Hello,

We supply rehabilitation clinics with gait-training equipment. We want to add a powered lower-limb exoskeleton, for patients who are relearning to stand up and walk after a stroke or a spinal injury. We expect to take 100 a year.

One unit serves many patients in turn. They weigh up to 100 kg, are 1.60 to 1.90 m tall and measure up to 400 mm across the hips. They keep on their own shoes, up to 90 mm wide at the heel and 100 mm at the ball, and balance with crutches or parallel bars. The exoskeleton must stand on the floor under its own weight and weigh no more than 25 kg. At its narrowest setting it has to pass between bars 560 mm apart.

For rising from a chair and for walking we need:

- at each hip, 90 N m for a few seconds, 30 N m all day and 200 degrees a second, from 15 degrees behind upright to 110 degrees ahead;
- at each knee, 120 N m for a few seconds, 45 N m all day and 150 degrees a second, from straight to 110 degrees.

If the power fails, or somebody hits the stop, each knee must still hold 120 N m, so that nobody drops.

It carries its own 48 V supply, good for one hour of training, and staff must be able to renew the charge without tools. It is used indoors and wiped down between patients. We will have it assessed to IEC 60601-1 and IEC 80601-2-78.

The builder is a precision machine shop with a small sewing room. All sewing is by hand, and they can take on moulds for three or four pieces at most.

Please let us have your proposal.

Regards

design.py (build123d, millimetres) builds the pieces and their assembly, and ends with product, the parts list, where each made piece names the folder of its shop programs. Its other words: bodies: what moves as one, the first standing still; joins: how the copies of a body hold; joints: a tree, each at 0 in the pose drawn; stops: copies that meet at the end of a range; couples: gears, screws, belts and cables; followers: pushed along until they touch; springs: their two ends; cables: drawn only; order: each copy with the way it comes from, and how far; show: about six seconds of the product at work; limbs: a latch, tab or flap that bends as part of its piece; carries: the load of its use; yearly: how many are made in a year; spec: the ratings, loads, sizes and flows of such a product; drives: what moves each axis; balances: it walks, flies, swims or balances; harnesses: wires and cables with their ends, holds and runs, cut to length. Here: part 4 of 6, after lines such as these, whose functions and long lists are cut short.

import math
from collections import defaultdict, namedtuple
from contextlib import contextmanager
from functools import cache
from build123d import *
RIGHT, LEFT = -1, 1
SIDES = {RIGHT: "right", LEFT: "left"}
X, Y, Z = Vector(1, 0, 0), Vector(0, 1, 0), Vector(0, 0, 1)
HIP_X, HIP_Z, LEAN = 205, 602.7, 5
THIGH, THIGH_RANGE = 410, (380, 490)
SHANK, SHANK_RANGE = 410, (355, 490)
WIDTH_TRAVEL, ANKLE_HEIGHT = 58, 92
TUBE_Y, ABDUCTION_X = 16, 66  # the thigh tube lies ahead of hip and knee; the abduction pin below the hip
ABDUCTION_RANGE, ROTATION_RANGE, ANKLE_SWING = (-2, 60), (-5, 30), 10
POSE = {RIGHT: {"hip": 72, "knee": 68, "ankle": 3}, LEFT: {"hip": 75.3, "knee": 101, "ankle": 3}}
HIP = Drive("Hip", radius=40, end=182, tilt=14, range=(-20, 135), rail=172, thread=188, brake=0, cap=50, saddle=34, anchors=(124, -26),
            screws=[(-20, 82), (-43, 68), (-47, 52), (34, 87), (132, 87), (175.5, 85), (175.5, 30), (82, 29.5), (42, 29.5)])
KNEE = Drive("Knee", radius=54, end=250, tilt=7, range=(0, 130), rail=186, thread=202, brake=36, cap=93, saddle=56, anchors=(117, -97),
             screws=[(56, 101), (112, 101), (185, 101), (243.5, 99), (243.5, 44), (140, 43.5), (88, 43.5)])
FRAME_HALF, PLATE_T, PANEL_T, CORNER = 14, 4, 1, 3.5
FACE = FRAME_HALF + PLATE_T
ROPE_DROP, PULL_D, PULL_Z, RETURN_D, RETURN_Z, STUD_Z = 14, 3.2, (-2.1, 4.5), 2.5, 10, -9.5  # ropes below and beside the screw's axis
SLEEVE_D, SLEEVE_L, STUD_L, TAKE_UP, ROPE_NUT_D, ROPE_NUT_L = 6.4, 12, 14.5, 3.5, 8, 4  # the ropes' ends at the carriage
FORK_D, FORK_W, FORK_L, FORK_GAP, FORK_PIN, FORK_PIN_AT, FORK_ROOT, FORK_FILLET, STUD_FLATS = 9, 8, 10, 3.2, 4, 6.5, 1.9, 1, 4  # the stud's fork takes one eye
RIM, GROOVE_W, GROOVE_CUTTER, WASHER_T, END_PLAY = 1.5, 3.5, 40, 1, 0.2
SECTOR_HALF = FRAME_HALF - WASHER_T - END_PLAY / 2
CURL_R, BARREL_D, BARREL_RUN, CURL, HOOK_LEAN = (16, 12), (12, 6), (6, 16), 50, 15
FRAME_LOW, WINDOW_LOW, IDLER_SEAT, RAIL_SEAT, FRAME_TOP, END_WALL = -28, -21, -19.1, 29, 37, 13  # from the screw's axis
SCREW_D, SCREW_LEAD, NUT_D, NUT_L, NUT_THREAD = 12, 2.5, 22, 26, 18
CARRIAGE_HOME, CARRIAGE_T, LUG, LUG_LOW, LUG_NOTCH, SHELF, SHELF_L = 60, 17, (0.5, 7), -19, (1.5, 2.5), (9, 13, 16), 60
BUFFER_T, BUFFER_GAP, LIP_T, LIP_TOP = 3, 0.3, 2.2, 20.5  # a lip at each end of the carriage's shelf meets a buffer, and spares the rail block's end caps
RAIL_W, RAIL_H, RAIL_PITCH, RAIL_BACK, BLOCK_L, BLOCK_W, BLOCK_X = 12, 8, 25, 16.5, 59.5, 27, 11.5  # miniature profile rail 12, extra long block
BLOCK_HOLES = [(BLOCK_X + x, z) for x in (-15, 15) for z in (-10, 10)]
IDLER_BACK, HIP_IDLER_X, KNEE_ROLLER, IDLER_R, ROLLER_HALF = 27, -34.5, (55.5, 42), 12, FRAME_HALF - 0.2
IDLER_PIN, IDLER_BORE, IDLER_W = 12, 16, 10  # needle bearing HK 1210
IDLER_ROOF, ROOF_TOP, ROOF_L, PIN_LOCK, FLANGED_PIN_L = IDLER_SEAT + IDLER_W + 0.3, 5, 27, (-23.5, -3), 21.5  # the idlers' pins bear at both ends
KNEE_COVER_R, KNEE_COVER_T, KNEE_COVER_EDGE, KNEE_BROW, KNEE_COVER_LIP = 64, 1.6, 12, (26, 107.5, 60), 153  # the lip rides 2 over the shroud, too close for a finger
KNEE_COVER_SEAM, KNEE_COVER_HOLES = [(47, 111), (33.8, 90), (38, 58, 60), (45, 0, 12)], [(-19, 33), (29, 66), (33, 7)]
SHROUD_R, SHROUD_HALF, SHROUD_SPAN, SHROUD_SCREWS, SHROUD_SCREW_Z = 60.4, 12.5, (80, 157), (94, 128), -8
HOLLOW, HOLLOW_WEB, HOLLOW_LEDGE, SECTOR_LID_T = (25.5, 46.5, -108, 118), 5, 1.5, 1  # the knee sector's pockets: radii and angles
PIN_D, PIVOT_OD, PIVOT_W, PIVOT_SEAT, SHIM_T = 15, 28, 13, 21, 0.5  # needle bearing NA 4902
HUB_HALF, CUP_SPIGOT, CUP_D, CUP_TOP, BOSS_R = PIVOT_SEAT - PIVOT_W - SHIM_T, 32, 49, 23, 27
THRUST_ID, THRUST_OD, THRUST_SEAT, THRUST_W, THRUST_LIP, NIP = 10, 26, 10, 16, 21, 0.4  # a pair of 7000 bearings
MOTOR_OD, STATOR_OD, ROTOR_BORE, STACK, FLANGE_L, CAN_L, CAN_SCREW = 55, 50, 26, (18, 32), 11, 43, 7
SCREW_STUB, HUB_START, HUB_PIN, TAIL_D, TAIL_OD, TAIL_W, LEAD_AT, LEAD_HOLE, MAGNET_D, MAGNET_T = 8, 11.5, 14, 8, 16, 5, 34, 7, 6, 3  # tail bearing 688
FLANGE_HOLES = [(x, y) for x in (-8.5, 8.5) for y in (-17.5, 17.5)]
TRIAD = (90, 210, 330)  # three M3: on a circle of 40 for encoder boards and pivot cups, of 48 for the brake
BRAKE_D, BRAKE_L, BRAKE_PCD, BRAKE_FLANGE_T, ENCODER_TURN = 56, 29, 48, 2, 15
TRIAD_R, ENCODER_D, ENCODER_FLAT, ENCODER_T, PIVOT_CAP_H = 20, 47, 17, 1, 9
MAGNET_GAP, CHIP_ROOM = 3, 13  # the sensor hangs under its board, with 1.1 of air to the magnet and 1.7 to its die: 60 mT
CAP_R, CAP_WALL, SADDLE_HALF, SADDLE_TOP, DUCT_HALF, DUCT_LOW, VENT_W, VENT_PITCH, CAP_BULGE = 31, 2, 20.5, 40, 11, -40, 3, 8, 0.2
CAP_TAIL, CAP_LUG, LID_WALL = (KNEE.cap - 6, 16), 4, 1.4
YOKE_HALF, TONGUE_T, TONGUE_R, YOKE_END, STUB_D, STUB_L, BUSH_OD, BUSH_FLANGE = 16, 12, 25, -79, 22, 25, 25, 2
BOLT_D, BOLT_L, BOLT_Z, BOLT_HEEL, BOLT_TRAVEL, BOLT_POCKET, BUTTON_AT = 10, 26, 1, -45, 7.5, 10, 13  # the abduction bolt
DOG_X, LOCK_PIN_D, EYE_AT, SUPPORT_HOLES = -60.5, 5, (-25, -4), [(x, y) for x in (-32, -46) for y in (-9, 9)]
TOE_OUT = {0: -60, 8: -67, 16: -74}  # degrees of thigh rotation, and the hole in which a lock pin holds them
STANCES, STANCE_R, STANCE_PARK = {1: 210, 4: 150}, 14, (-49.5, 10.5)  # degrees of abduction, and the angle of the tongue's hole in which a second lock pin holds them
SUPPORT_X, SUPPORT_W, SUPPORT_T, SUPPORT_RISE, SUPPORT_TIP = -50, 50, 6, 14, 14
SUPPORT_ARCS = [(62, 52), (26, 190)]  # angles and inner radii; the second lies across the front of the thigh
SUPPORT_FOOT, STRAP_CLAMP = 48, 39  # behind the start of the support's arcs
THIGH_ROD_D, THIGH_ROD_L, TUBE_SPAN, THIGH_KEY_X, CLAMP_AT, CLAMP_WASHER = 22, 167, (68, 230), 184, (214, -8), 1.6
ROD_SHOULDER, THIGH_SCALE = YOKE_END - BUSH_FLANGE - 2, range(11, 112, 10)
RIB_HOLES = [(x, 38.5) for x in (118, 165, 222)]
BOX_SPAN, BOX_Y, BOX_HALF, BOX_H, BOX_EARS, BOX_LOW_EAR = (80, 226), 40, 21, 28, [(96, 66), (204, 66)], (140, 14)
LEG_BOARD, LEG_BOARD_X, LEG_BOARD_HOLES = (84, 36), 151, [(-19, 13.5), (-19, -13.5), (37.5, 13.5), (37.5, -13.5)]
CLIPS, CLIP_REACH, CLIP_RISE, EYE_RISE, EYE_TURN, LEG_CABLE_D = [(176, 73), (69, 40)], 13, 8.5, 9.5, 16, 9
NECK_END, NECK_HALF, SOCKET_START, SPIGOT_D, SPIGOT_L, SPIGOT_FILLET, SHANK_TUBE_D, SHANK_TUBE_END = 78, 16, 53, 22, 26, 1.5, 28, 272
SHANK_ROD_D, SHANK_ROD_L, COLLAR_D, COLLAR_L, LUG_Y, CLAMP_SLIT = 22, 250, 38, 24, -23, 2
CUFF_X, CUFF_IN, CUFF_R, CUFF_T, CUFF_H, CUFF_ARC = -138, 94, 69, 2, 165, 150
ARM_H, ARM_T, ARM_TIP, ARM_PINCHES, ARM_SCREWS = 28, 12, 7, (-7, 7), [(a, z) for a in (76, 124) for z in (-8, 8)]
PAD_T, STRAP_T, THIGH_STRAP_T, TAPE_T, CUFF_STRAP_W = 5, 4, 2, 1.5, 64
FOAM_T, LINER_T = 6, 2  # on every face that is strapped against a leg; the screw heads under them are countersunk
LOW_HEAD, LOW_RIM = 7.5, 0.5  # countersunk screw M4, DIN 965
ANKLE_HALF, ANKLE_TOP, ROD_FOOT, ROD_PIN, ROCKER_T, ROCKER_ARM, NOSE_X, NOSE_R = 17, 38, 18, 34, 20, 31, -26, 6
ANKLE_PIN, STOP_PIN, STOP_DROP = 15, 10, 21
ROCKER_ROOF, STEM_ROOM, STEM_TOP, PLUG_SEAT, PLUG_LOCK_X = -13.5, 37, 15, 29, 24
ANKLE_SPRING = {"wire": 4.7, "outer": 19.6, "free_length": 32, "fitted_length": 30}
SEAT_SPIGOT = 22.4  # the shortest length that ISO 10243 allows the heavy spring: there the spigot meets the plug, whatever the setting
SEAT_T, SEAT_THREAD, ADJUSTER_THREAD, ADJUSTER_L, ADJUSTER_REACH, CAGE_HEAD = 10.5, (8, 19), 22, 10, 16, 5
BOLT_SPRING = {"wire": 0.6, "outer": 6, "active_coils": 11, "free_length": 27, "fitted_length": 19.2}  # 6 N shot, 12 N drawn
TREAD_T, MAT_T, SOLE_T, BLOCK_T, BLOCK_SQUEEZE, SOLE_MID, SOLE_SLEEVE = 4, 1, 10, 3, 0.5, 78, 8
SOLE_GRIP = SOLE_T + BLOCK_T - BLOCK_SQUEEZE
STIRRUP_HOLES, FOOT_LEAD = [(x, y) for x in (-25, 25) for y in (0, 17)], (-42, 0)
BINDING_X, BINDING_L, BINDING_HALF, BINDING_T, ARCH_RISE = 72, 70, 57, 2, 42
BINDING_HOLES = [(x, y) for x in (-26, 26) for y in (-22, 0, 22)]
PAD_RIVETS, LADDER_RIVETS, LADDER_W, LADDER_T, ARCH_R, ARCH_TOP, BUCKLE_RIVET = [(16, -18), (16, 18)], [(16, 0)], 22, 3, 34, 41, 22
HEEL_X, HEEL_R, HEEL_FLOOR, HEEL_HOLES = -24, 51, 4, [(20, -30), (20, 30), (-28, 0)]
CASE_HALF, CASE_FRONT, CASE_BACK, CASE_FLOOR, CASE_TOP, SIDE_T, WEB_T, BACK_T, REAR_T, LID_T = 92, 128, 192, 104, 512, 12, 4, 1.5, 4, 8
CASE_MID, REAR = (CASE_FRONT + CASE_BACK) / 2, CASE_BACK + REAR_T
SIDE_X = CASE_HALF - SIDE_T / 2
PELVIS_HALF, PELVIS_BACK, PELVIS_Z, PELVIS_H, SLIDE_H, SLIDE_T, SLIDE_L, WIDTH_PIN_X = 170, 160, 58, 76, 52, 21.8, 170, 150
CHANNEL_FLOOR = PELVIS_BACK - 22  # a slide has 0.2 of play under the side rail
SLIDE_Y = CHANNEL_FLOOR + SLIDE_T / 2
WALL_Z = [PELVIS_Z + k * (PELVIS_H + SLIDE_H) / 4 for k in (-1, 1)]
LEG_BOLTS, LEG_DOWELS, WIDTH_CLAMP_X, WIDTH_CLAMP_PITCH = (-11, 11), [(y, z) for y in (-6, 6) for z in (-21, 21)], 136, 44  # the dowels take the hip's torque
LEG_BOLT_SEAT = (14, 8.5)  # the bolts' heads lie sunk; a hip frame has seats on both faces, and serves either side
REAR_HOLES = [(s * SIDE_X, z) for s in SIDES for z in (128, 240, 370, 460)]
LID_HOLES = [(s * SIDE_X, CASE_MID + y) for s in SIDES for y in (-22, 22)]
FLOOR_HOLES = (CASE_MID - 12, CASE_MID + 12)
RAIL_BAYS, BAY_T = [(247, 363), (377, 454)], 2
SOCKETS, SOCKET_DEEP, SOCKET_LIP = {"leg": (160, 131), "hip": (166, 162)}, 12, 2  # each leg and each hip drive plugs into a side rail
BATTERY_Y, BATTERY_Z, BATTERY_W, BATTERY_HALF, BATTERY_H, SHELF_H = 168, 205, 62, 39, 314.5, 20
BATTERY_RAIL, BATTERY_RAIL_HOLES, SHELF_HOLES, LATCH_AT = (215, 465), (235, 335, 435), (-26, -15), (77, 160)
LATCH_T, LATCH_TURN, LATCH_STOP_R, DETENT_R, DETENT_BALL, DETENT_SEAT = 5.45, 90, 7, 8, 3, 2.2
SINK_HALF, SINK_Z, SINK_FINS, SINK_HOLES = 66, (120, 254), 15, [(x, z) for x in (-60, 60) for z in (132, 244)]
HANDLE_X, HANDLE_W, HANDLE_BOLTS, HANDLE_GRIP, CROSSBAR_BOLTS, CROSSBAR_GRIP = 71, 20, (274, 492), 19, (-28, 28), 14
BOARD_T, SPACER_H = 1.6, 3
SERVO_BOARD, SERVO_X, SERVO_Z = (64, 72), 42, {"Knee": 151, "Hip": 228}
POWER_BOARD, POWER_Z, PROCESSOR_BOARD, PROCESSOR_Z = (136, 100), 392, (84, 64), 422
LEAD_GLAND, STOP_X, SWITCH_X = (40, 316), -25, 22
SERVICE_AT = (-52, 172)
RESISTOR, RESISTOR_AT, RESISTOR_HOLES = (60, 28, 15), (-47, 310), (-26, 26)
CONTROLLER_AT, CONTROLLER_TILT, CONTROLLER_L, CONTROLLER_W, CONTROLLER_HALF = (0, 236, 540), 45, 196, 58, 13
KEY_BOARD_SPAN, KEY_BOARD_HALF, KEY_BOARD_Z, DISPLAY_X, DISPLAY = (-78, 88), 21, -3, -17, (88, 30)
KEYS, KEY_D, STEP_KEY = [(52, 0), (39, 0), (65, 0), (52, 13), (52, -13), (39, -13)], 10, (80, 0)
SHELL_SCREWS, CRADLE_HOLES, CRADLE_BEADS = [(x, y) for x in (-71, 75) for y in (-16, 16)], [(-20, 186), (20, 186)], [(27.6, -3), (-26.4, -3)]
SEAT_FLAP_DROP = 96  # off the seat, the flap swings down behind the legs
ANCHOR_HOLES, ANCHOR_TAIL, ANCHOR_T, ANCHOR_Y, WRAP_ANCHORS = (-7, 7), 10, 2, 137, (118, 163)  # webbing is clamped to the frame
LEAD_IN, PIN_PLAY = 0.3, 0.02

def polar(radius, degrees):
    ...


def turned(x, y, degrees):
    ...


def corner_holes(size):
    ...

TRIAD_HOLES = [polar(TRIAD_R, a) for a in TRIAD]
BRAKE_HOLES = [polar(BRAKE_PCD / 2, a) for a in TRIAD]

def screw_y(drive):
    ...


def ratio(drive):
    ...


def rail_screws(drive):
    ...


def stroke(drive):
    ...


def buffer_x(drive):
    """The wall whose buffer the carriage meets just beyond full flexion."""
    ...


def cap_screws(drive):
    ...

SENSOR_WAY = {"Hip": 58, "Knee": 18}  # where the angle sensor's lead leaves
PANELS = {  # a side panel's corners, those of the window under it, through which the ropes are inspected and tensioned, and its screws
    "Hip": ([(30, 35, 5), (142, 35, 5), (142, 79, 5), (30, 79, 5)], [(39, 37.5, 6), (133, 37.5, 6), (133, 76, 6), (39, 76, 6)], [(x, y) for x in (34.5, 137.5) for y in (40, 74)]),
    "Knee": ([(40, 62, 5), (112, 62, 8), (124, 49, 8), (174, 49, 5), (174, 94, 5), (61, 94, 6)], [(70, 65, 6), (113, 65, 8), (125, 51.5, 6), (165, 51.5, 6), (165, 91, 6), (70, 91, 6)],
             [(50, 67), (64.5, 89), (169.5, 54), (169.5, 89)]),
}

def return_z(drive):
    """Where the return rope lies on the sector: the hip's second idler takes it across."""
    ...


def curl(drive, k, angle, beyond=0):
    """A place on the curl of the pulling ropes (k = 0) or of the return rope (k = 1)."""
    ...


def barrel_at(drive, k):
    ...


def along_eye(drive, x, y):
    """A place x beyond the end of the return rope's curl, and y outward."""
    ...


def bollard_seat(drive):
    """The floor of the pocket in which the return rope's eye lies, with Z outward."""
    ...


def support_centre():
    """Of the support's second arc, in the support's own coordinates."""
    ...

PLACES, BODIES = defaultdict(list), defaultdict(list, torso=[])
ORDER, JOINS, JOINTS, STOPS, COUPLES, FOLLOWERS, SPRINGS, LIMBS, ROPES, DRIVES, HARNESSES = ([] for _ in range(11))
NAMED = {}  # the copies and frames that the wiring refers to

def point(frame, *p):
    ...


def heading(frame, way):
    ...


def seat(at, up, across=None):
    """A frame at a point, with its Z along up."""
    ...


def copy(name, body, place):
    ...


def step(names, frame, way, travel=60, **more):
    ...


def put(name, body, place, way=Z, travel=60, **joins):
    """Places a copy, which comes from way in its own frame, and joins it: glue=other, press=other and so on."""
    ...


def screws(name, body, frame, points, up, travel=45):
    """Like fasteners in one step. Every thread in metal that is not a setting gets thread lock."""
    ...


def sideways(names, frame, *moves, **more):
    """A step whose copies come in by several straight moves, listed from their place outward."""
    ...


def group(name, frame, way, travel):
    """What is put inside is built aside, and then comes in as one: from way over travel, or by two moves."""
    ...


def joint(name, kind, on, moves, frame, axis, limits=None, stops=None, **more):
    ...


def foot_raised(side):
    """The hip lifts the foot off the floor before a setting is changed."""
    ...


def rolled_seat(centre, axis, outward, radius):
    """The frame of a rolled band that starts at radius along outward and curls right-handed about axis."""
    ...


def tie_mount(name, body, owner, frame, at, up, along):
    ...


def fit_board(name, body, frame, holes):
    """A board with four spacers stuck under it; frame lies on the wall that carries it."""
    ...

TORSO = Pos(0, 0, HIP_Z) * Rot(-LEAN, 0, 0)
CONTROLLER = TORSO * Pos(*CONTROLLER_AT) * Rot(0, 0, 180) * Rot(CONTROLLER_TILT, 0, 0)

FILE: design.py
def leg_frames(side):
    pose = POSE[side]
    hip = TORSO * seat((side * HIP_X, 0, 0), X, Z)
    yoke = hip * Rot(0, 0, -pose["hip"]) * Pos(-ABDUCTION_X, TUBE_Y) * Rot(0, side * ABDUCTION_RANGE[0], 0)
    thigh = yoke * Pos(ABDUCTION_X - THIGH, -TUBE_Y)
    shank = thigh * Rot(0, 0, pose["knee"])
    ankle = shank * Pos(-SHANK, 0)
    foot = ankle * Rot(0, 0, -pose["ankle"])
    return {"Hip": hip * Rot(180, 0, 0) * Rot(0, 0, HIP.tilt), "yoke": yoke, "thigh": thigh, "Knee": thigh * Rot(0, 0, KNEE.tilt), "shank": shank, "ankle": ankle, "foot": foot,
            "sole": foot * seat((-ANKLE_HEIGHT, 0, 0), X, Y)}


LEGS = {side: leg_frames(side) for side in SIDES}


def facing_front(y, x=0, z=0):
    return TORSO * seat((x, y, z), -Y, X)


def facing_back(y, x=0, z=0):
    return TORSO * seat((x, y, z), Y, -X)


def fit_sheave(name, body, on, place, way, *bearings):
    """A sheave with needle bearings pressed in at those heights."""
    with group(body, place, way, 45):
        wheel = put(name, body, place)
        for z, end in zip(bearings, (-Z, Z)):
            put("Needle bearing", body, place * Pos(0, 0, z), end, press=wheel)
    joint(body, "hinge", on, body, place, Z)


def build_screw_and_carriage(drive, side, body, frame_copy):
    base, name, y = LEGS[side][drive.name], f"{SIDES[side]} {drive.name.lower()}", screw_y(drive)
    travel = math.radians(POSE[side][drive.name.lower()] - drive.range[0]) * drive.radius
    x, nut_body, rotor_body = drive.end - CARRIAGE_HOME - travel, f"{name} nut", f"{name} rotor"
    slide, motor = base * Pos(x, y), base * seat((drive.end, y, 0), X, -Z)
    with group(f"{name} guide", base, Z, 50):
        put("Carriage", nut_body, slide)
        guide = [copy(f"{drive.name} rail", body, base * Pos(0, y + RAIL_SEAT)), copy(f"{drive.name} rail block", nut_body, slide)]
        step(guide, base, Y)
        for size, under, holes in (("M3x6", SHELF[1], BLOCK_HOLES[:2]), ("M3x10", SHELF[0], BLOCK_HOLES[2:])):
            screws(f"Cap screw {size}", nut_body, slide, [(a, under, z) for a, z in holes], -Y)
        nut = put(f"{drive.name} ball nut", nut_body, slide * seat((0, 0, 0), X), -Z, 220)
    for a in rail_screws(drive):  # the carriage is run aside for the screws under it
        ahead, behind = a + NUT_L + 4, a - BLOCK_X - SHELF_L / 2 - LIP_T - 4
        shift = 0 if not behind < x < ahead else (ahead if ahead <= drive.end - CARRIAGE_HOME else behind) - x
        aside = {"aside": {c: heading(base, X * shift) for c in BODIES[nut_body]}} if shift else {}
        sideways([copy("Cap screw M3x8", body, base * seat((a, y + RAIL_SEAT - 3.5, 0), -Y))], base, Y * -16, Z * 40, **aside)
    for a, way in ((buffer_x(drive), X), (drive.end - END_WALL, -X)):
        put("Buffer", body, base * seat((a, y + 17, 0), way, Y), Y, glue=frame_copy)
    screw = NAMED[f"{name} screw"] = put(f"{drive.name} ball screw", rotor_body, motor, Z, 240)
    rings = [copy("Thrust bearing inner", rotor_body, motor * Pos(0, 0, -THRUST_SEAT)), copy("Thrust bearing outer", body, motor * Pos(0, 0, -THRUST_SEAT))]
    step(rings, motor, Z)
    JOINS.extend([[rings[0], screw, "press"], [rings[1], frame_copy, "press"]])  # push fits, which the locknut and the motor flange clamp
    put("Locknut", rotor_body, motor * Pos(0, 0, THRUST_W - THRUST_SEAT))
    joint(nut_body, "slide", body, nut_body, slide, X, (travel - stroke(drive) - 0.02, travel + 0.02))
    joint(rotor_body, "hinge", body, rotor_body, motor, Z)
    COUPLES.append({"follows": rotor_body, "drive": nut_body, "ratio": -360 / SCREW_LEAD, "between": [screw, nut], "unit": True})
    return slide


def build_motor(drive, side, body):
    """Flange, rotor, stator can, brake and encoder. The leads leave toward the frame's -Y under the knee's motor, and toward its +Y behind the hip's."""
    name = f"{SIDES[side]} {drive.name.lower()}"
    rotor_body, shaft = f"{name} rotor", LEGS[side][drive.name] * seat((drive.end, screw_y(drive), 0), X, -Z)
    motor = shaft * Rot(0, 0, 0 if drive.brake else 180)
    put("Motor flange", body, motor)
    screws("Cap screw M4x12", body, motor, [(*p, FLANGE_L - 6) for p in FLANGE_HOLES], Z)
    hub = put(f"{drive.name} rotor hub", rotor_body, shaft, glue=NAMED[f"{name} screw"])  # retaining compound takes out the play, and the cross pin takes the torque
    put("Dowel 2.5x26", rotor_body, shaft * seat((0, -13, HUB_PIN), Y), press=hub)
    rotor = put("Rotor", rotor_body, shaft, glue=hub)
    put("Magnet", rotor_body, shaft * Pos(0, 0, CAN_L + drive.brake - MAGNET_GAP - MAGNET_T), glue=hub)
    with group(f"{name} stator", motor, Z, 90):
        can = put("Motor can", body, motor)
        stator, windings = copy("Stator", body, motor), copy("Windings", body, motor)
        step([stator, windings], motor, -Z)
        JOINS.append([stator, can, "glue"])
        put("Lead grommet", body, motor * seat((0, -MOTOR_OD / 2, LEAD_AT), -Y), glue=can)
    for a in TRIAD:
        screws("Sunk screw M3x6", body, motor, [(*polar(MOTOR_OD / 2, a), CAN_SCREW)], Vector(polar(1, a)))
    if drive.brake:
        rings = [copy(f"Tail bearing {race}", owner, motor * Pos(0, 0, CAN_L - TAIL_W)) for race, owner in (("inner", rotor_body), ("outer", body))]
        step(rings, motor, Z)
        JOINS.extend([[rings[0], hub, "glue"], [rings[1], can, "press"]])
        put("Key", rotor_body, shaft * seat((0, TAIL_D / 2 - 1.2, CAN_L + 6), Y, Z), press=hub)
        put("Brake flange", body, motor * Pos(0, 0, CAN_L))
        face = motor * Pos(0, 0, CAN_L + BRAKE_FLANGE_T)
        brake = [copy("Brake body", body, face), copy("Brake disc", rotor_body, face)]
        step(brake, motor, Z)
        put("Encoder plate", body, face * Pos(0, 0, BRAKE_L))
        screws("Sunk screw M3x40", body, motor, [(*p, CAN_L + drive.brake) for p in BRAKE_HOLES], Z)
        NAMED[f"{name} brake"] = brake[0]
    tail = motor * Pos(0, 0, CAN_L + drive.brake) * Rot(0, 0, -ENCODER_TURN * (side if drive.brake else LEFT))
    encoder = put("Encoder board", body, tail)
    if drive is KNEE:  # the hip's is held by its lid's screws
        screws("Cap screw M3x5", body, tail, [(*p, ENCODER_T) for p in TRIAD_HOLES], Z)
    NAMED.update({f"{name} motor": motor, f"{name} tail": tail, f"{name} windings": windings, f"{name} encoder": encoder, f"{name} can": can})
    # The servo boards hold the motor to 0.39 N m all day, 1.2 N m peak and 3800 rpm; screw, ropes and idlers pass 90%
    DRIVES.append({"joint": name, "by": [stator, rotor], "rated": int(0.39 * 0.9 * ratio(drive)), "peak": int(1.2 * 0.9 * ratio(drive)), "speed": int(3800 * 6 / ratio(drive)), "brake": bool(drive.brake)})


def fit_return_rope(drive, side, body, slide):
    """The stud comes with the finished rope. Each idler goes in with the rope in its groove, and then its pin; they come out the same way."""
    base, name, y = LEGS[side][drive.name], f"{SIDES[side]} {drive.name.lower()}", screw_y(drive)
    fork = slide * seat((LUG[1] + TAKE_UP, -ROPE_DROP, STUD_Z), X, Z)
    with group(f"{name} rope stud", base, X * 14, Z * -40):
        stud = put("Rope stud", f"{name} nut", fork)
        put("Dowel 4x8", f"{name} nut", fork * seat((-FORK_W / 2, 0, FORK_PIN_AT), X), press=stud)
    nut = copy("Rope nut", f"{name} nut", slide * seat((LUG[0] - ROPE_NUT_L, -ROPE_DROP, STUD_Z), X, Z))
    sideways([nut], base, X * -8, Z * -40)
    JOINS.append([nut, stud, "glue"])  # the rope slackens as the patient is lifted, so low-strength thread lock holds the nut's setting
    for k, (x, wheel, pin, foot) in enumerate([(drive.end - IDLER_BACK, "Wide idler", "Flanged pin", FRAME_LOW), (HIP_IDLER_X, "Idler", "Tapped pin", IDLER_SEAT - 3)][:1 + (drive is HIP)]):
        fit_sheave(wheel, f"{name} idler {k + 1}", body, base * seat((x, drive.radius, 0), Y, X), Y, -IDLER_W / 2)
        put(pin, body, base * seat((x, y + foot, 0), Y, X), -Z, 40)
        screws("Set screw M4x6", body, base, [(x, y + PIN_LOCK[k], (IDLER_PIN - PIN_PLAY) / 2 + 6)], Z)


def reeve(drive, side, body, moving, sector, slide):
    """Two steel ropes extend the joint; one fibre rope goes round both idlers and flexes it."""
    base, nut, r = LEGS[side][drive.name], f"{SIDES[side]} {drive.name.lower()} nut", drive.radius

    def on(owner, frame, p, way):
        return [owner, point(frame, *p), heading(frame, way)]

    def wrapped(owner, frame, angle, z, sense):
        return on(owner, frame, (*polar(r, angle), z), Vector(polar(sense, angle + 90)))

    def wrap(start, end, z):
        """From where the rope meets the sector to the end of its curl. The rope winds on and off; its points turn with the sector"""
        begin, anchor, sense = start - POSE[side][drive.name.lower()] + drive.tilt, drive.anchors[end], 1 - 2 * end
        count = math.ceil(abs(anchor - begin) / 20)
        return [wrapped(body, base, start, z, sense), *[wrapped(moving, sector, begin + (anchor - begin) * k / count, z, sense) for k in range(1, count + 1)], beyond(end, curl(drive, end, CURL), z)]

    def beyond(end, place, z):
        sense = 1 - 2 * end
        return on(moving, sector, tuple(place + Z * z), Vector(polar(sense, drive.anchors[end] + sense * CURL + 90)))

    for z in PULL_Z:
        sideways([copy("Rope sleeve", nut, slide * seat((LUG[1], -ROPE_DROP, z), X))], base, X * 14, Z * 40 * math.copysign(1, z))
        ROPES.append({"d": PULL_D, "finish": "blackened steel", "through": [
            on(nut, slide, (LUG[1] + SLEEVE_L, -ROPE_DROP, z), -X), on(nut, slide, (0, -ROPE_DROP, z), -X), *wrap(90, 0, z), beyond(0, barrel_at(drive, 0), z)]})
    far = drive.end - IDLER_BACK
    way = [on(nut, slide, (LUG[1] + TAKE_UP + FORK_PIN_AT + FORK_PIN / 2, -ROPE_DROP, STUD_Z), X), on(body, base, (far, r, -IDLER_R), X), on(body, base, (far + IDLER_R, r, 0), Z), on(body, base, (far, r, IDLER_R), -X)]
    if drive is HIP:
        leave = 90
        way += [on(body, base, (HIP_IDLER_X, r, IDLER_R), -X), on(body, base, (HIP_IDLER_X - IDLER_R, r, 0), -Z), on(body, base, (HIP_IDLER_X, r, -IDLER_R), X)]
    else:
        centre = Vector(*KNEE_ROLLER, RETURN_Z)
        leave = math.degrees(math.atan2(centre.Y, centre.X) - math.acos((r + IDLER_R) / math.hypot(*KNEE_ROLLER)))
        way += [on(body, base, tuple(centre + Vector(polar(IDLER_R, a))), Vector(polar(1, a + 90))) for a in (90, 145, 180 + leave)]
    run, z = drive.anchors[1] - CURL - 90, return_z(drive)
    eye = [on(moving, sector, tuple(barrel_at(drive, 1) + Vector(*polar((BARREL_D[1] + RETURN_D) / 2, run + a), z)), Vector(polar(1, run + a + 90))) for a in (-105, -35, 35, 105)]
    throat = on(moving, sector, (*along_eye(drive, 3, 0.8), z), Vector(polar(1, run + 195)))
    ROPES.append({"d": RETURN_D, "finish": "black fabric", "through": [*way, *wrap(leave, 1, z), *eye, throat]})


def build_drive(drive, side, body, moving):
    """One powered joint, without its caps. Gives the sector's copy."""
    base, name, angle = LEGS[side][drive.name], f"{SIDES[side]} {drive.name.lower()}", POSE[side][drive.name.lower()]
    flip = -1 if drive is HIP else 1  # the hip drive's Z points to the robot's right
    inward, turning = -side * flip, base * Rot(0, 0, angle - drive.tilt)
    frame = NAMED[f"{name} frame"] = put(f"{drive.name} frame", body, base)
    slide = build_screw_and_carriage(drive, side, body, frame)
    build_motor(drive, side, body)
    fit_return_rope(drive, side, body, slide)
    with group(f"{name} sector", base, Z, 60):
        sector = put("Hip link" if drive is HIP else "Knee sector", moving, turning)
        pin = put("Pivot pin", moving, turning * seat((0, 0, 0), Z * inward), press=sector)
        put("Magnet", moving, turning * seat((0, 0, inward * (CUP_TOP - MAGNET_GAP - MAGNET_T)), Z * inward), glue=pin)
        put("Rope barrel", moving, turning * Pos(barrel_at(drive, 0) + Z * sum(PULL_Z) / 2))
        for face in SIDES:
            put("Shim", moving, turning * seat((0, 0, face * HUB_HALF), Z * face))
            if drive is KNEE:
                put("Sector lid", moving, turning * Pos(0, 0, face * (SECTOR_HALF - SECTOR_LID_T / 2) - SECTOR_LID_T / 2), Z * face, glue=sector)
    reeve(drive, side, body, moving, turning, slide)
    put("Return bollard", moving, turning * bollard_seat(drive).location * Pos(0, 0, GROOVE_W))
    if drive is KNEE:
        put("Sector shroud", moving, turning, Vector(polar(1, sum(SHROUD_SPAN) / 2)), 30)
        for a in SHROUD_SCREWS:
            screws("Sunk screw M3x10", moving, turning, [(*polar(SHROUD_R, a), SHROUD_SCREW_Z)], Vector(polar(1, a)))
    for face in (1, -1):
        put("Thrust washer", body, base * seat((0, 0, face * (FRAME_HALF - WASHER_T)), Z * face))
        plate = put(f"{SIDES[face * flip].title()} {drive.name.lower()} plate", body, base, Z * face)
        screws("Sunk screw M4x12", body, base, [(*p, face * FACE) for p in drive.screws], Z * face)
        NAMED[f"{name} {'inner' if face == inward else 'outer'} plate"] = plate
        if drive is KNEE and face > 0:
            put("Hardened pin 12x35", body, base * Pos(*KNEE_ROLLER, 0.5 - FACE), glue=plate)
            fit_sheave("Knee roller", f"{name} idler 2", body, base * seat((*KNEE_ROLLER, RETURN_Z), -Z), Z, RETURN_Z - ROLLER_HALF, RETURN_Z + ROLLER_HALF - IDLER_W)
        put(f"{drive.name} panel", body, base * Pos(0, 0, face * (FACE - PANEL_T / 2) - PANEL_T / 2), Z * face)
        screws("Button screw M3x4", body, base, [(*p, face * FACE) for p in PANELS[drive.name][2]], Z * face)
        pivot = base * seat((0, 0, 0), Z * face, Vector(polar(face, SENSOR_WAY[drive.name] + 90)))
        with group(f"{name} {'inner' if face == inward else 'outer'} cup", pivot, Z, 40):
            cup = put("Pivot cup", body, pivot)
            rings = [copy("Pivot bearing inner", moving, pivot * Pos(0, 0, PIVOT_SEAT - PIVOT_W)), copy("Pivot bearing outer", body, pivot * Pos(0, 0, PIVOT_SEAT - PIVOT_W))]
            step(rings, pivot, -Z)
            JOINS.extend([[rings[0], pin, "press"], [rings[1], cup, "press"]])
        if face == inward:
            NAMED[f"{name} pivot"] = pivot
        else:
            screws("Sunk screw M3x8", body, pivot, [(*p, CUP_TOP) for p in TRIAD_HOLES], Z)
    NAMED[f"{name} sensor"] = put("Encoder board", body, NAMED[f"{name} pivot"] * Pos(0, 0, CUP_TOP))  # last, so that an anvil backs the pin through one cup as the other is pressed on
    joint(name, "hinge", body, moving, base, Z, [a - angle for a in drive.range], **({"after": {"seat flap": SEAT_FLAP_DROP}} if drive is HIP else {}))
    COUPLES.insert(0, {"follows": f"{name} nut", "drive": name, "ratio": round(-math.radians(drive.radius), 4), "cable": True})
    return sector


def fit_caps(drive, side, body):
    base = LEGS[side][drive.name]
    place, pivot = base * Pos(drive.end, screw_y(drive)), NAMED[f"{SIDES[side]} {drive.name.lower()} pivot"] * Pos(0, 0, CUP_TOP)
    cover = put("Pivot cap", body, pivot, Z, 20)
    screws("Cap screw M3x12", body, pivot, [(*p, 3.5) for p in TRIAD_HOLES], Z)
    if drive is HIP:
        put("Hip pad", body, pivot * Pos(0, 0, PIVOT_CAP_H) * Rot(0, 0, 180 + side * 50), glue=cover)  # hook tape
        tail = NAMED[f"{SIDES[side]} hip tail"]
        put("Motor lid", body, tail, Z, 20)
        screws("Sunk screw M3x12", body, tail, [(*p, HIP.cap - CAN_L) for p in TRIAD_HOLES], Z)
    for face in SIDES:
        name = f"{SIDES[-face]} hip" if drive is HIP else f"{SIDES[side]} {'inner ' * (face != side)}knee"
        cap = copy(f"{name.capitalize()} cap", body, place)
        step([cap], base, Z * face, 35)
        screws("Button screw M3x6", body, base, [(*p, face * SADDLE_HALF) for p in cap_screws(drive)], Z * face)
    if drive is KNEE:
        screws("Tapping screw 2.9x13", body, place, [(*CAP_TAIL, side * CAP_LUG)], Z * side)


def build_yoke(side, link):
    """The abduction joint, the rotation joint with its cross pin, and the thigh rod. The sprung wedge bolt holds the narrowest stance;
    for a wider one it is hooked back, and the spare pin goes from its parking hole through fork and tongue."""
    leg, frame = SIDES[side], LEGS[side]["yoke"]
    body, own = f"{leg} yoke", frame * Rot(0 if side == LEFT else 180, 0, 0)
    bolt_body, pin_body = f"{leg} abduction bolt", f"{leg} rotation bolt"
    put("Abduction bush", f"{leg} hip link", frame * seat((0, -5, 0), Y), Z, 30, press=link)
    with group(body, frame, -X, 60):
        yoke = put("Yoke", body, own)
        bore = own * seat((BOLT_HEEL, 0, BOLT_Z), X, Z)
        bolt = put("Lock bolt", bolt_body, bore, -Z, 90)
        button = put("Lock button", bolt_body, own * Pos(BOLT_HEEL + BUTTON_AT, 0, BOLT_Z + BOLT_D / 2))
        spring_foot = BOLT_POCKET - BOLT_SPRING["fitted_length"]  # on the end of the thigh rod's stub
        spring = put("Bolt spring", body, bore * Pos(0, 0, spring_foot), -Z, 90)
        SPRINGS.append({"copy": spring, "from": [bolt_body, point(bore, 0, 0, BOLT_POCKET)], "to": [f"{leg} thigh rod", point(bore, 0, 0, spring_foot)]})
        put("Rotation bush", body, frame * seat((YOKE_END, 0, 0), X, -Z), -Z, press=yoke)
        rod = put(f"{leg.title()} thigh rod", f"{leg} thigh rod", frame * seat((ROD_SHOULDER, 0, 0), -X, Z))
        dog = put("Set screw M5x8", body, frame * seat((DOG_X, -YOKE_HALF, 0), -Y), Z, 45, glue=yoke)
        pin_seat = own * Pos(TOE_OUT[0], 0, YOKE_HALF)
        pin = put("Lock pin", pin_body, pin_seat)
        eye = frame * seat((EYE_AT[0], YOKE_HALF, side * EYE_AT[1]), Y, X) * Rot(0, 0, side * EYE_TURN)  # it leads the cable from inside the hip to outside the thigh
        NAMED[f"{leg} eye"] = put("Cable eye", body, eye), eye
        band = frame * seat((SUPPORT_X, SUPPORT_RISE, -side * YOKE_HALF), Z * -side, Y)
        support = put(f"{leg.title()} thigh support", body, band)
        screws("Sunk screw M5x16", body, own, [(*p, -YOKE_HALF - SUPPORT_T) for p in SUPPORT_HOLES], -Z)
        foam = put("Thigh foam", body, band * Pos(0, 0, SUPPORT_T), Y, 80, glue=support)
        put("Thigh pad", body, band * Pos(0, 0, SUPPORT_T + FOAM_T), Y, 80, glue=foam)
        (angle, _), (_, radius) = SUPPORT_ARCS
        put("Thigh hook tape", body, band * rolled_seat(support_centre(), -Y, (-Z).rotate(Axis.Y, -angle), radius + SUPPORT_T + TAPE_T), Y, 80, glue=support)
        put("Thigh strap", body, band * seat((-SUPPORT_FOOT, 0, -THIGH_STRAP_T), Z, -X), Y, 80)
        anchor = band * seat((-STRAP_CLAMP, 0, -THIGH_STRAP_T), -Z, X)
        put("Webbing clamp", body, anchor, Z, 20)
        screws("Button screw M4x10", body, anchor, [(0, y, ANCHOR_T) for y in ANCHOR_HOLES], Z, 20)
        put("Stance pin", body, frame * seat((STANCE_PARK[0], -YOKE_HALF, side * STANCE_PARK[1]), -Y, X), Z, 40, snap=yoke)
    put("Hardened pin 10x32", body, frame * seat((0, YOKE_HALF, 0), -Y), glue=yoke)
    joint(bolt_body, "slide", body, bolt_body, bore, -Z, (0, BOLT_TRAVEL))
    STOPS.extend({"joint": bolt_body, "at": end, "between": pair} for end, pair in ((0, [bolt, link]), (BOLT_TRAVEL, [button, yoke])))
    joint(pin_body, "slide", body, pin_body, pin_seat, Z, (0, 38), comes_out=True, holds_by="hand")
    STOPS.append({"joint": pin_body, "at": 0, "between": [pin, yoke]})
    joint(f"{leg} abduction", "hinge", f"{leg} hip link", body, frame, Y * side, [a - ABDUCTION_RANGE[0] for a in ABDUCTION_RANGE], (yoke, link),
          after={bolt_body: BOLT_TRAVEL, **foot_raised(side)}, holds_by=[bolt, link])
    joint(f"{leg} rotation", "hinge", body, f"{leg} thigh rod", frame * Pos(DOG_X, 0), X * side, ROTATION_RANGE, (rod, dog), after={pin_body: 40, f"{leg} knee": -50, **foot_raised(side)}, holds_by=[pin, rod])
    return rod


def build_thigh(side):
    leg, frame = SIDES[side], LEGS[side]["thigh"]
    body, outer = f"{leg} thigh", Z * side
    sector = build_drive(KNEE, side, body, f"{leg} shank")
    tube = put("Thigh tube", body, frame, -Y, 30)
    for face in SIDES:
        screws("Sunk screw M4x12", body, frame, [(*p, face * FACE) for p in RIB_HOLES], Z * face)
    screws("Washer M6", body, frame, [(*CLAMP_AT, side * (FACE - CLAMP_WASHER))], outer)
    screws("Button screw M6x40", body, frame, [(*CLAMP_AT, side * FACE)], outer)
    screws("Nut M6", body, frame, [(*CLAMP_AT, side * (CLAMP_WASHER - FACE))], -outer)
    NAMED[f"{leg} leg board"] = fit_board("Leg board", body, frame * seat((LEG_BOARD_X, BOX_Y, side * FACE), outer, X), LEG_BOARD_HOLES)
    tie_mount(f"{leg} angle mount", body, NAMED[f"{leg} knee inner plate"], frame, (56, 27, -side * FACE), -outer, Vector(polar(1, 25)))
    tie_mount(f"{leg} knee mount", body, NAMED[f"{leg} knee outer plate"], frame, (56, 25, side * FACE), outer, X)
    for face, name in SIDES.items():
        put(f"{name.title()} knee cover", body, LEGS[side]["Knee"], Z * face, 35)
        screws("Button screw M3x5", body, LEGS[side]["Knee"], [(*p, face * (FACE + KNEE_COVER_T)) for p in KNEE_COVER_HOLES], Z * face)
    fit_caps(KNEE, side, body)
    return tube, sector

def build_shank(side, sector):
    leg, frame = SIDES[side], LEGS[side]["shank"]
    body, inward = f"{leg} shank", Z * -side
    tube = NAMED[f"{leg} shank tube"] = put("Shank tube", body, frame * seat((0, 0, 0), -X, inward), press=sector)
    put("Dowel 6x32", body, frame * Pos(SPIGOT_L / 2 - NECK_END, 0, -NECK_HALF), press=sector)
    arm_at, centre = frame * seat((CUFF_X, 0, 0), X * side, inward), Vector(CUFF_IN, 0, 0)

    def band(angle, radius, z=0):
        return arm_at * rolled_seat(centre + Z * z, Z, Vector(polar(1, angle)), radius)

    with group(f"{leg} cuff", frame, -X, 260):
        arm = put("Cuff arm", body, arm_at, clamp=tube)
        start = 97 - CUFF_ARC / 2
        shell = put("Cuff shell", body, band(start, CUFF_R + CUFF_T), Y, 120)
        for a, z in ARM_SCREWS:
            screws("Cuff screw", body, arm_at, [centre + Z * z + Vector(polar(CUFF_R - LOW_RIM, a))], -Vector(polar(1, a)))
        foam = put("Cuff foam", body, band(start, CUFF_R), Z, 30, glue=shell)
        put("Cuff pad", body, band(start, CUFF_R - FOAM_T), Z, 30, glue=foam)
        for k in (-1, 1):
            z, radius = k * (ARM_H + CUFF_STRAP_W + 6) / 2, CUFF_R + CUFF_T + STRAP_T
            with group(f"{leg} calf strap {len(PLACES['Cuff strap']) + 1}", arm_at, Z * k, 90):
                strap = put("Cuff strap", body, band(0, radius, z), glue=shell)  # its first turn is bonded to the shell
                put("Cuff hook tape", body, band(10, radius + TAPE_T, z), Y, 90, sew=strap)
    put("Set screw M6x8", body, arm_at * seat((-COLLAR_D / 2 - 0.3, 0, 0), -X), Z, 45, glue=arm)  # a screw that serves as a key is not drawn tight: thread lock holds it
    screws("Cap screw M5x20", body, arm_at, [(-10, LUG_Y, z) for z in ARM_PINCHES], -X)
    collar_at = frame * seat((COLLAR_L / 2 - SHANK_TUBE_END, 0, 0), X * side, inward)
    put("Shank collar", body, collar_at, Z * -side, clamp=tube)
    screws("Cap screw M5x20", body, collar_at, [(-10, LUG_Y, 0)], -X)
    with group(f"{leg} ankle", frame, -X, 200):
        rod = build_ankle(side)
    key, = screws("Set screw M6x10", body, collar_at, [(COLLAR_D / 2 - 0.4, 0, 0)], X)
    joint(f"{leg} shank length", "slide", body, f"{leg} ankle", collar_at, Z * -side, [v - SHANK for v in SHANK_RANGE], (rod, key), holds_by=[tube, rod], after=foot_raised(side))


def build_foot(side):
    leg, sole_at = SIDES[side], LEGS[side]["sole"]
    body, top, middle = f"{leg} foot", TREAD_T + MAT_T + SOLE_T, -side * SOLE_MID

    def layer(name, z, thickness, way, **joins):
        """The left foot's layers are the right one's, turned over."""
        return put(name, body, sole_at * (Pos(0, 0, z) if side == RIGHT else Pos(0, 0, z + thickness) * Rot(180, 0, 0)), way * -side, **joins)

    stirrup = put("Stirrup", body, LEGS[side]["foot"] * Rot(0 if side == LEFT else 180, 0, 0))
    for face in SIDES:
        put("Ankle bush", body, LEGS[side]["foot"] * seat((0, 0, face * ROCKER_T / 2), Z * face), press=stirrup)
    layer("Ankle block", top, BLOCK_T, -Z)
    sole = put(f"{leg.title()} sole", body, sole_at * Pos(0, 0, top - SOLE_T), -Z)
    screws("Sole sleeve", body, sole_at, [(x, -side * y, top - SOLE_T + SOLE_GRIP) for x, y in STIRRUP_HOLES], -Z)  # the screws squeeze the rubber block until they seat on these
    screws("Sole screw", body, sole_at, [(x, -side * y, top - SOLE_T) for x, y in STIRRUP_HOLES], -Z)
    mat = layer("Sensor mat", TREAD_T, MAT_T, -Z, glue=sole)
    put("Grommet", body, sole_at * Pos(*FOOT_LEAD, top), glue=sole)
    layer("Tread", 0, TREAD_T, -Z, glue=mat)
    layer("Insole", top, 2, Z, glue=sole)
    put("Heel cup", body, sole_at * Pos(HEEL_X, middle, top))
    screws("Sunk screw M4x10", body, sole_at, [(HEEL_X + x, middle + y, top + HEEL_FLOOR) for x, y in HEEL_HOLES], Z)
    put("Binding plate", body, sole_at * seat((BINDING_X, middle - BINDING_HALF, top + 5), Y, -Z), -X)
    screws("Button screw M4x8", body, sole_at, [(BINDING_X + b, middle + a, top + BINDING_T) for a, b in BINDING_HOLES], Z)
    spring = top + 8 + ARCH_RISE
    # The pad comes from the outer cheek, the ladder strap from the inner one: the buckle's pawl draws them together
    for name, k, thickness, rivets in (("Instep pad", side, PAD_T, PAD_RIVETS), ("Ladder strap", -side, LADDER_T, LADDER_RIVETS)):
        face = middle + k * (BINDING_HALF + thickness)
        put(name, body, sole_at * seat((BINDING_X, face, spring), Y * -k, Z), X, 100)
        screws(f"Rivet 4x{thickness + BINDING_T}", body, sole_at, [(BINDING_X + y, face, top + 5 + x) for x, y in rivets], Y * k, 15)
    crown = sole_at * seat((BINDING_X, middle + side * (BINDING_HALF - ARCH_R - ARCH_TOP / 2), spring + ARCH_R + PAD_T), Z, Y * side)
    put("Ratchet buckle", body, crown)
    screws("Rivet 4x7", body, crown, [(0, k * BUCKLE_RIVET, 2) for k in SIDES], Z, 15)
    NAMED[f"{leg} mat"] = mat
    return stirrup


def build_ankle(side):
    leg, frame, angle = SIDES[side], LEGS[side]["ankle"], POSE[side]["ankle"]
    body = f"{leg} ankle"
    housing = put("Ankle housing", body, frame * Rot(0 if side == LEFT else 180, 0, 0))
    with group(f"{leg} foot", frame, -X, 120):
        stirrup = build_foot(side)
    put("Hardened pin 15x32", body, frame * Pos(0, 0, -16), Z * side, glue=housing)
    stop = put("Hardened pin 10x32", body, frame * Pos(-STOP_DROP, 0, -16), Z * side, glue=housing)
    for end, word in ((1, "toe"), (-1, "heel")):  # each spring is caged on its plug: the screw sets its preload, the plugs the angle at which the foot rests
        name, column = f"{leg} {word} plunger", frame * seat((NOSE_R + turned(NOSE_X, end * ROCKER_ARM, -angle)[0], end * ROCKER_ARM, 0), X)
        top, stroke = SEAT_T + ANKLE_SPRING["fitted_length"], round(ANKLE_SPRING["fitted_length"] - SEAT_SPIGOT, 1)
        with group(name, column, Z, 80):
            plunger = put("Spring seat", name, column)
            spring = put("Ankle spring", body, column * Pos(0, 0, SEAT_T))
            plug = put("Ankle adjuster", body, column * Pos(0, 0, top))
            cage, = screws("Cage screw", name, column, [(0, 0, top + CAGE_HEAD)], Z, 80)
        lock = frame * seat((PLUG_LOCK_X, end * ROCKER_ARM, side * ADJUSTER_THREAD / 2), Z * side)
        step([copy(f"Knob lock {part}", body, lock) for part in ("screw", "tip")], lock, Z, 45)
        joint(name, "slide", body, name, column, Z, (0, stroke))
        STOPS.extend([{"joint": name, "at": 0, "between": [cage, plug]}, {"joint": name, "at": stroke, "between": [plunger, plug]}])
        FOLLOWERS.append({"joint": name, "between": [plunger, stirrup], "toward": -1})
        SPRINGS.append({"copy": spring, "from": [name, point(column, 0, 0, SEAT_T)], "to": [body, point(column, 0, 0, top)]})
    rod = put("Shank rod", body, frame * seat((0, 0, 0), X, Z * side), glue=housing)
    put("Dowel 6x32", body, frame * Pos(ROD_PIN, 0, -16), Z * side, press=housing)
    joint(body, "hinge", body, f"{leg} foot", frame, -Z, (-ANKLE_SWING - angle, ANKLE_SWING - angle), (stirrup, stop), after=foot_raised(side))
    tie_mount(f"{leg} ankle mount", body, housing, frame, (20, 0, side * ANKLE_HALF), Z * side, X)
    return rod


def build_leg(side):
    leg, frames = SIDES[side], LEGS[side]
    hip_body, outward = f"{leg} hip drive", X * side
    with group(hip_body, TORSO, outward, 120):
        link = build_drive(HIP, side, hip_body, f"{leg} hip link")
        tie_mount(f"{leg} hip mount", hip_body, NAMED[f"{leg} hip inner plate"], frames["Hip"], (56, 86, side * FACE), Z * side, Vector(polar(1, 40)))
        tie_mount(f"{leg} motor mount", hip_body, NAMED[f"{leg} hip frame"], frames["Hip"], (HIP.end - 8, screw_y(HIP) + FRAME_TOP, 0), Y, X)
    JOINS.extend([dowel, NAMED[f"{leg} hip frame"], "glue"] for dowel in NAMED[f"{leg} dowels"])
    screws("Cap screw M8x35", hip_body, TORSO, [(side * (HIP_X + FRAME_HALF - LEG_BOLT_SEAT[1]), SLIDE_Y, PELVIS_Z + z) for z in LEG_BOLTS], outward, 60)
    rod = build_yoke(side, link)
    with group(f"{leg} leg", frames["thigh"], -X, 220):
        tube, sector = build_thigh(side)
        build_shank(side, sector)
    key = put("Set screw M6x8", f"{leg} thigh", frames["thigh"] * seat((THIGH_KEY_X, 0, 0), -Y), Z, 45, glue=tube)
    joint(f"{leg} thigh length", "slide", f"{leg} thigh rod", f"{leg} thigh", frames["thigh"] * Pos(CLAMP_AT[0], TUBE_Y), -X, [v - THIGH for v in THIGH_RANGE], (key, rod), holds_by=[tube, rod], after=foot_raised(side))
    for name in SOCKETS:
        owner, place = NAMED[f"{leg} {name} socket"]
        NAMED[f"{leg} {name} plug"] = NAMED[f"{leg} leg done"] = put(f"{name.title()} plug", "torso", place * Pos(0, 0, SOCKET_LIP), Z, 20)


def cover_wiring(side):
    leg, frame = SIDES[side], LEGS[side]["thigh"]
    body, outer = f"{leg} thigh", Z * side
    fit_caps(HIP, side, f"{leg} hip drive")
    _, NAMED[f"{leg} clip"] = (put(name, body, frame * seat((*p, side * FACE), outer, X * side)) for name, p in zip(("Cable guide", "Cable clip"), CLIPS))
    screws("Button screw M3x6", body, frame, [(x, y + CLIP_REACH, side * (FACE + 2.5)) for x, y in CLIPS], outer)
    put(f"{leg.title()} leg box", body, frame * Pos(0, 0, side * FACE), outer)
    screws("Button screw M3x6", body, frame, [(*p, side * (FACE + 2.5)) for p in (*BOX_EARS, BOX_LOW_EAR)], outer)


def build_rear_panel():
    inside, outside = facing_front(CASE_BACK), facing_back(REAR)
    plate = put("Rear plate", "torso", facing_front(REAR))
    put("Heat sink", "torso", TORSO * Pos(0, REAR), Y)
    screws("Button screw M4x8", "torso", TORSO, [(x, REAR + 4, z) for x, z in SINK_HOLES], Y)
    put("Crossbar", "torso", TORSO * Pos(0, REAR, HANDLE_BOLTS[0]), Y)
    for side in SIDES:
        put("Handle", "torso", TORSO * seat((side * HANDLE_X, REAR, 0), X, Y), X)
    low, high = HANDLE_BOLTS
    screws("Cap screw M6x16", "torso", inside, [(side * HANDLE_X, high, 0) for side in SIDES], Z)
    for name, size, grip, places in (("Handle", "M6x30", HANDLE_GRIP, (-HANDLE_X, HANDLE_X)), ("Crossbar", "M6x25", CROSSBAR_GRIP, CROSSBAR_BOLTS)):
        screws(f"{name} sleeve", "torso", outside, [(x, low, 0) for x in places], Z, 70)
        screws(f"Cap screw {size}", "torso", outside, [(x, low, grip) for x in places], Z)
        screws("Nut M6", "torso", inside, [(x, low, 0) for x in places], Z)
    tie_mount("middle mount", "torso", plate, inside, (0, 250, 0), Z, Y)
    for side, leg in SIDES.items():
        tie_mount(f"{leg} bus mount", "torso", plate, inside, (side * 8, 298, 0), Z, Y)
        for name, z in SERVO_Z.items():
            wall = facing_front(CASE_BACK, side * SERVO_X, z)
            put("Gap pad", "torso", wall * Pos(0, -4), glue=plate)
            NAMED[f"{leg} {name.lower()} servo"] = fit_board("Servo board", "torso", wall, corner_holes(SERVO_BOARD))
    fit_board("Power board", "torso", facing_front(CASE_BACK, 0, POWER_Z), corner_holes(POWER_BOARD))
    resistor = facing_front(CASE_BACK, *RESISTOR_AT)
    put("Braking resistor", "torso", resistor)
    screws("Cap screw M3x6", "torso", resistor, [(x, 0, 2) for x in RESISTOR_HOLES], Z)
    fit_board("Processor board", "torso", outside * Pos(0, PROCESSOR_Z), corner_holes(PROCESSOR_BOARD))
    NAMED["lead gland"] = put("Signal gland", "torso", facing_back(REAR, *LEAD_GLAND))


def build_case():
    bar = put("Pelvis bar", "torso", TORSO)
    for side, leg in SIDES.items():
        pin = put("Dowel 6x14", "torso", TORSO * seat((side * WIDTH_PIN_X, CASE_FRONT + 0.5, PELVIS_Z), Y), press=bar)
        slide_at = TORSO * Pos(side * (HIP_X - FRAME_HALF), SLIDE_Y, PELVIS_Z) * Rot(0, 0 if side == LEFT else 180, 0)
        slide = put("Width slide", f"{leg} hip drive", slide_at, Y)
        dowels = NAMED[f"{leg} dowels"] = screws("Dowel 5x24", f"{leg} hip drive", slide_at, [(-12, *p) for p in LEG_DOWELS], X)
        JOINS.extend([dowel, slide, "press"] for dowel in dowels)
        clamp_at = facing_back(CHANNEL_FLOOR + SLIDE_T, side * WIDTH_CLAMP_X, PELVIS_Z)
        clamp = put("Width clamp", "torso", clamp_at)
        screws("Cap screw M6x16", "torso", clamp_at, [(k * WIDTH_CLAMP_PITCH / 2, z - PELVIS_Z, 6) for k in (-1, 1) for z in WALL_Z], Z)
        joint(f"{leg} hip width", "slide", "torso", f"{leg} hip drive", slide_at, X, (0, WIDTH_TRAVEL), (slide, pin), holds_by=[clamp, slide])
        rail = put(f"{leg.title()} side rail", "torso", TORSO, Y, 90)
        screws("Cap screw M6x30", "torso", TORSO, [(side * SIDE_X, PELVIS_BACK + 16, z) for z in WALL_Z], Y)
        wall = battery_frame(side)
        put("Battery rail", "torso", wall * Pos(0, 0, -BATTERY_Z), X)
        screws("Sunk screw M4x10", "torso", wall, [(6, 0, z - BATTERY_Z) for z in BATTERY_RAIL_HOLES], X)
        with group(f"{leg} shelf", wall, X, 60):
            NAMED[f"{leg} shelf"] = put(f"{leg.title()} battery shelf", "torso", wall)
            NAMED[f"{leg} dock"] = put("Battery dock", "torso", wall, -X)
        screws("Tapping screw 2.9x13", "torso", wall, [(-WEB_T, side * y, -SHELF_H / 2) for y in SHELF_HOLES], -X)
        for k, z in enumerate((266, 325), 1):
            tie_mount(f"{leg} rail mount {k}", "torso", rail, TORSO, (side * (CASE_HALF - BAY_T), 150, z), X * -side, Z)
        for name, (y, z) in SOCKETS.items():
            place = TORSO * seat((side * CASE_HALF, y, z), X * side, Z)
            NAMED[f"{leg} {name} socket"] = put(f"{name.title()} socket", "torso", place), place
    put("Floor plate", "torso", TORSO * Pos(0, 0, CASE_FLOOR), Y, 90)
    for side in SIDES:
        screws("Sunk screw M4x20", "torso", TORSO, [(side * CASE_HALF, y, CASE_FLOOR + LID_T / 2) for y in FLOOR_HOLES], X * side)
    top = TORSO * Pos(0, 0, CASE_TOP + LID_T)
    with group("top panel", TORSO, Z, 60):
        plate = put("Top plate", "torso", TORSO * Pos(0, 0, CASE_TOP))
        put("Stop button", "torso", top * Pos(STOP_X, CASE_MID - 4))
        put("Stop button nut", "torso", top * Pos(STOP_X, CASE_MID - 4, -6), -Z)
        put("Power switch", "torso", top * Pos(SWITCH_X, CASE_MID - 4), snap=plate)
        NAMED["service socket"] = put("Service socket", "torso", top * Pos(*SERVICE_AT)), top * Pos(*SERVICE_AT)
    screws("Sunk screw M4x16", "torso", top, [(*p, 0) for p in LID_HOLES], Z)
    with group("rear panel", TORSO, Y, 90):
        build_rear_panel()
    NAMED["case done"] = screws("Button screw M4x12", "torso", TORSO, [(x, REAR, z) for x, z in REAR_HOLES], Y)[0]


def battery_frame(side):
    return TORSO * seat((side * CASE_HALF, BATTERY_Y, BATTERY_Z), Z, X * side)


def build_battery(side):
    body, frame = f"{SIDES[side]} battery", battery_frame(side)
    with group(body, frame, Z, 330):
        case = put("Battery front", body, frame)
        put("Cell pack", body, frame, Y, glue=case)
        put("Battery back", body, frame, Y, glue=case)
    post = TORSO * seat((side * LATCH_AT[0], LATCH_AT[1], CASE_TOP + LID_T), Z, X * side)
    pin = put("Dowel 3x12", "torso", post * Pos(*polar(LATCH_STOP_R, side * LATCH_TURN / 2), -7.5), press="Top plate-1")
    plunger = post * Pos(-DETENT_R, 0)
    detent = [copy("Detent body", "torso", plunger), copy("Detent ball", f"{body} detent", plunger * Pos(0, 0, -math.sqrt(DETENT_BALL ** 2 - DETENT_SEAT ** 2) / 2))]
    step(detent, post, Z)
    latch = put("Battery latch", f"{body} latch", post)
    put("Wave washer", "torso", post * Pos(0, 0, LATCH_T))
    put("Shoulder screw", "torso", post)
    joint(f"{body} latch", "hinge", "torso", f"{body} latch", post, Z * side, (0, LATCH_TURN), (latch, pin), holds_by=[detent[1], latch])
    joint(f"{body} detent", "slide", "torso", f"{body} detent", plunger, Z, (-0.9, 0.3))
    FOLLOWERS.append({"joint": f"{body} detent", "between": [detent[1], latch], "toward": 1})
    joint(body, "slide", "torso", body, frame, Z, (0, 270), after={f"{body} latch": LATCH_TURN}, comes_out=True, holds_by="hand")
    STOPS.append({"joint": body, "at": 0, "between": [case, NAMED[f"{SIDES[side]} shelf"]]})


def build_controller():
    cradle = put("Cradle", "torso", CONTROLLER, Vector(0, *polar(1, 90 - CONTROLLER_TILT)))
    screws("Button screw M4x10", "torso", TORSO, [(*p, CASE_TOP + LID_T + 4) for p in CRADLE_HOLES], Z)
    with group("hand controller", CONTROLLER, Z, 60):
        put("Controller back", "torso", CONTROLLER, snap=cradle)
        board = put("Key board", "torso", CONTROLLER * Pos(0, 0, KEY_BOARD_Z))
        top = CONTROLLER * Pos(0, 0, KEY_BOARD_Z + BOARD_T)
        put("Display", "torso", top * Pos(DISPLAY_X, 0), solder=board)
        put("Step button", "torso", top * Pos(*STEP_KEY), solder=board)
        put("Key mat", "torso", top)
        face = put("Controller face", "torso", CONTROLLER)
        screws("Tapping screw 2.9x13", "torso", CONTROLLER, [(*p, 6 - CONTROLLER_HALF) for p in SHELL_SCREWS], -Z)
        put("Bend guard", "torso", CONTROLLER * seat((-CONTROLLER_L / 2 - 10, 0, 0), -X), glue=face)
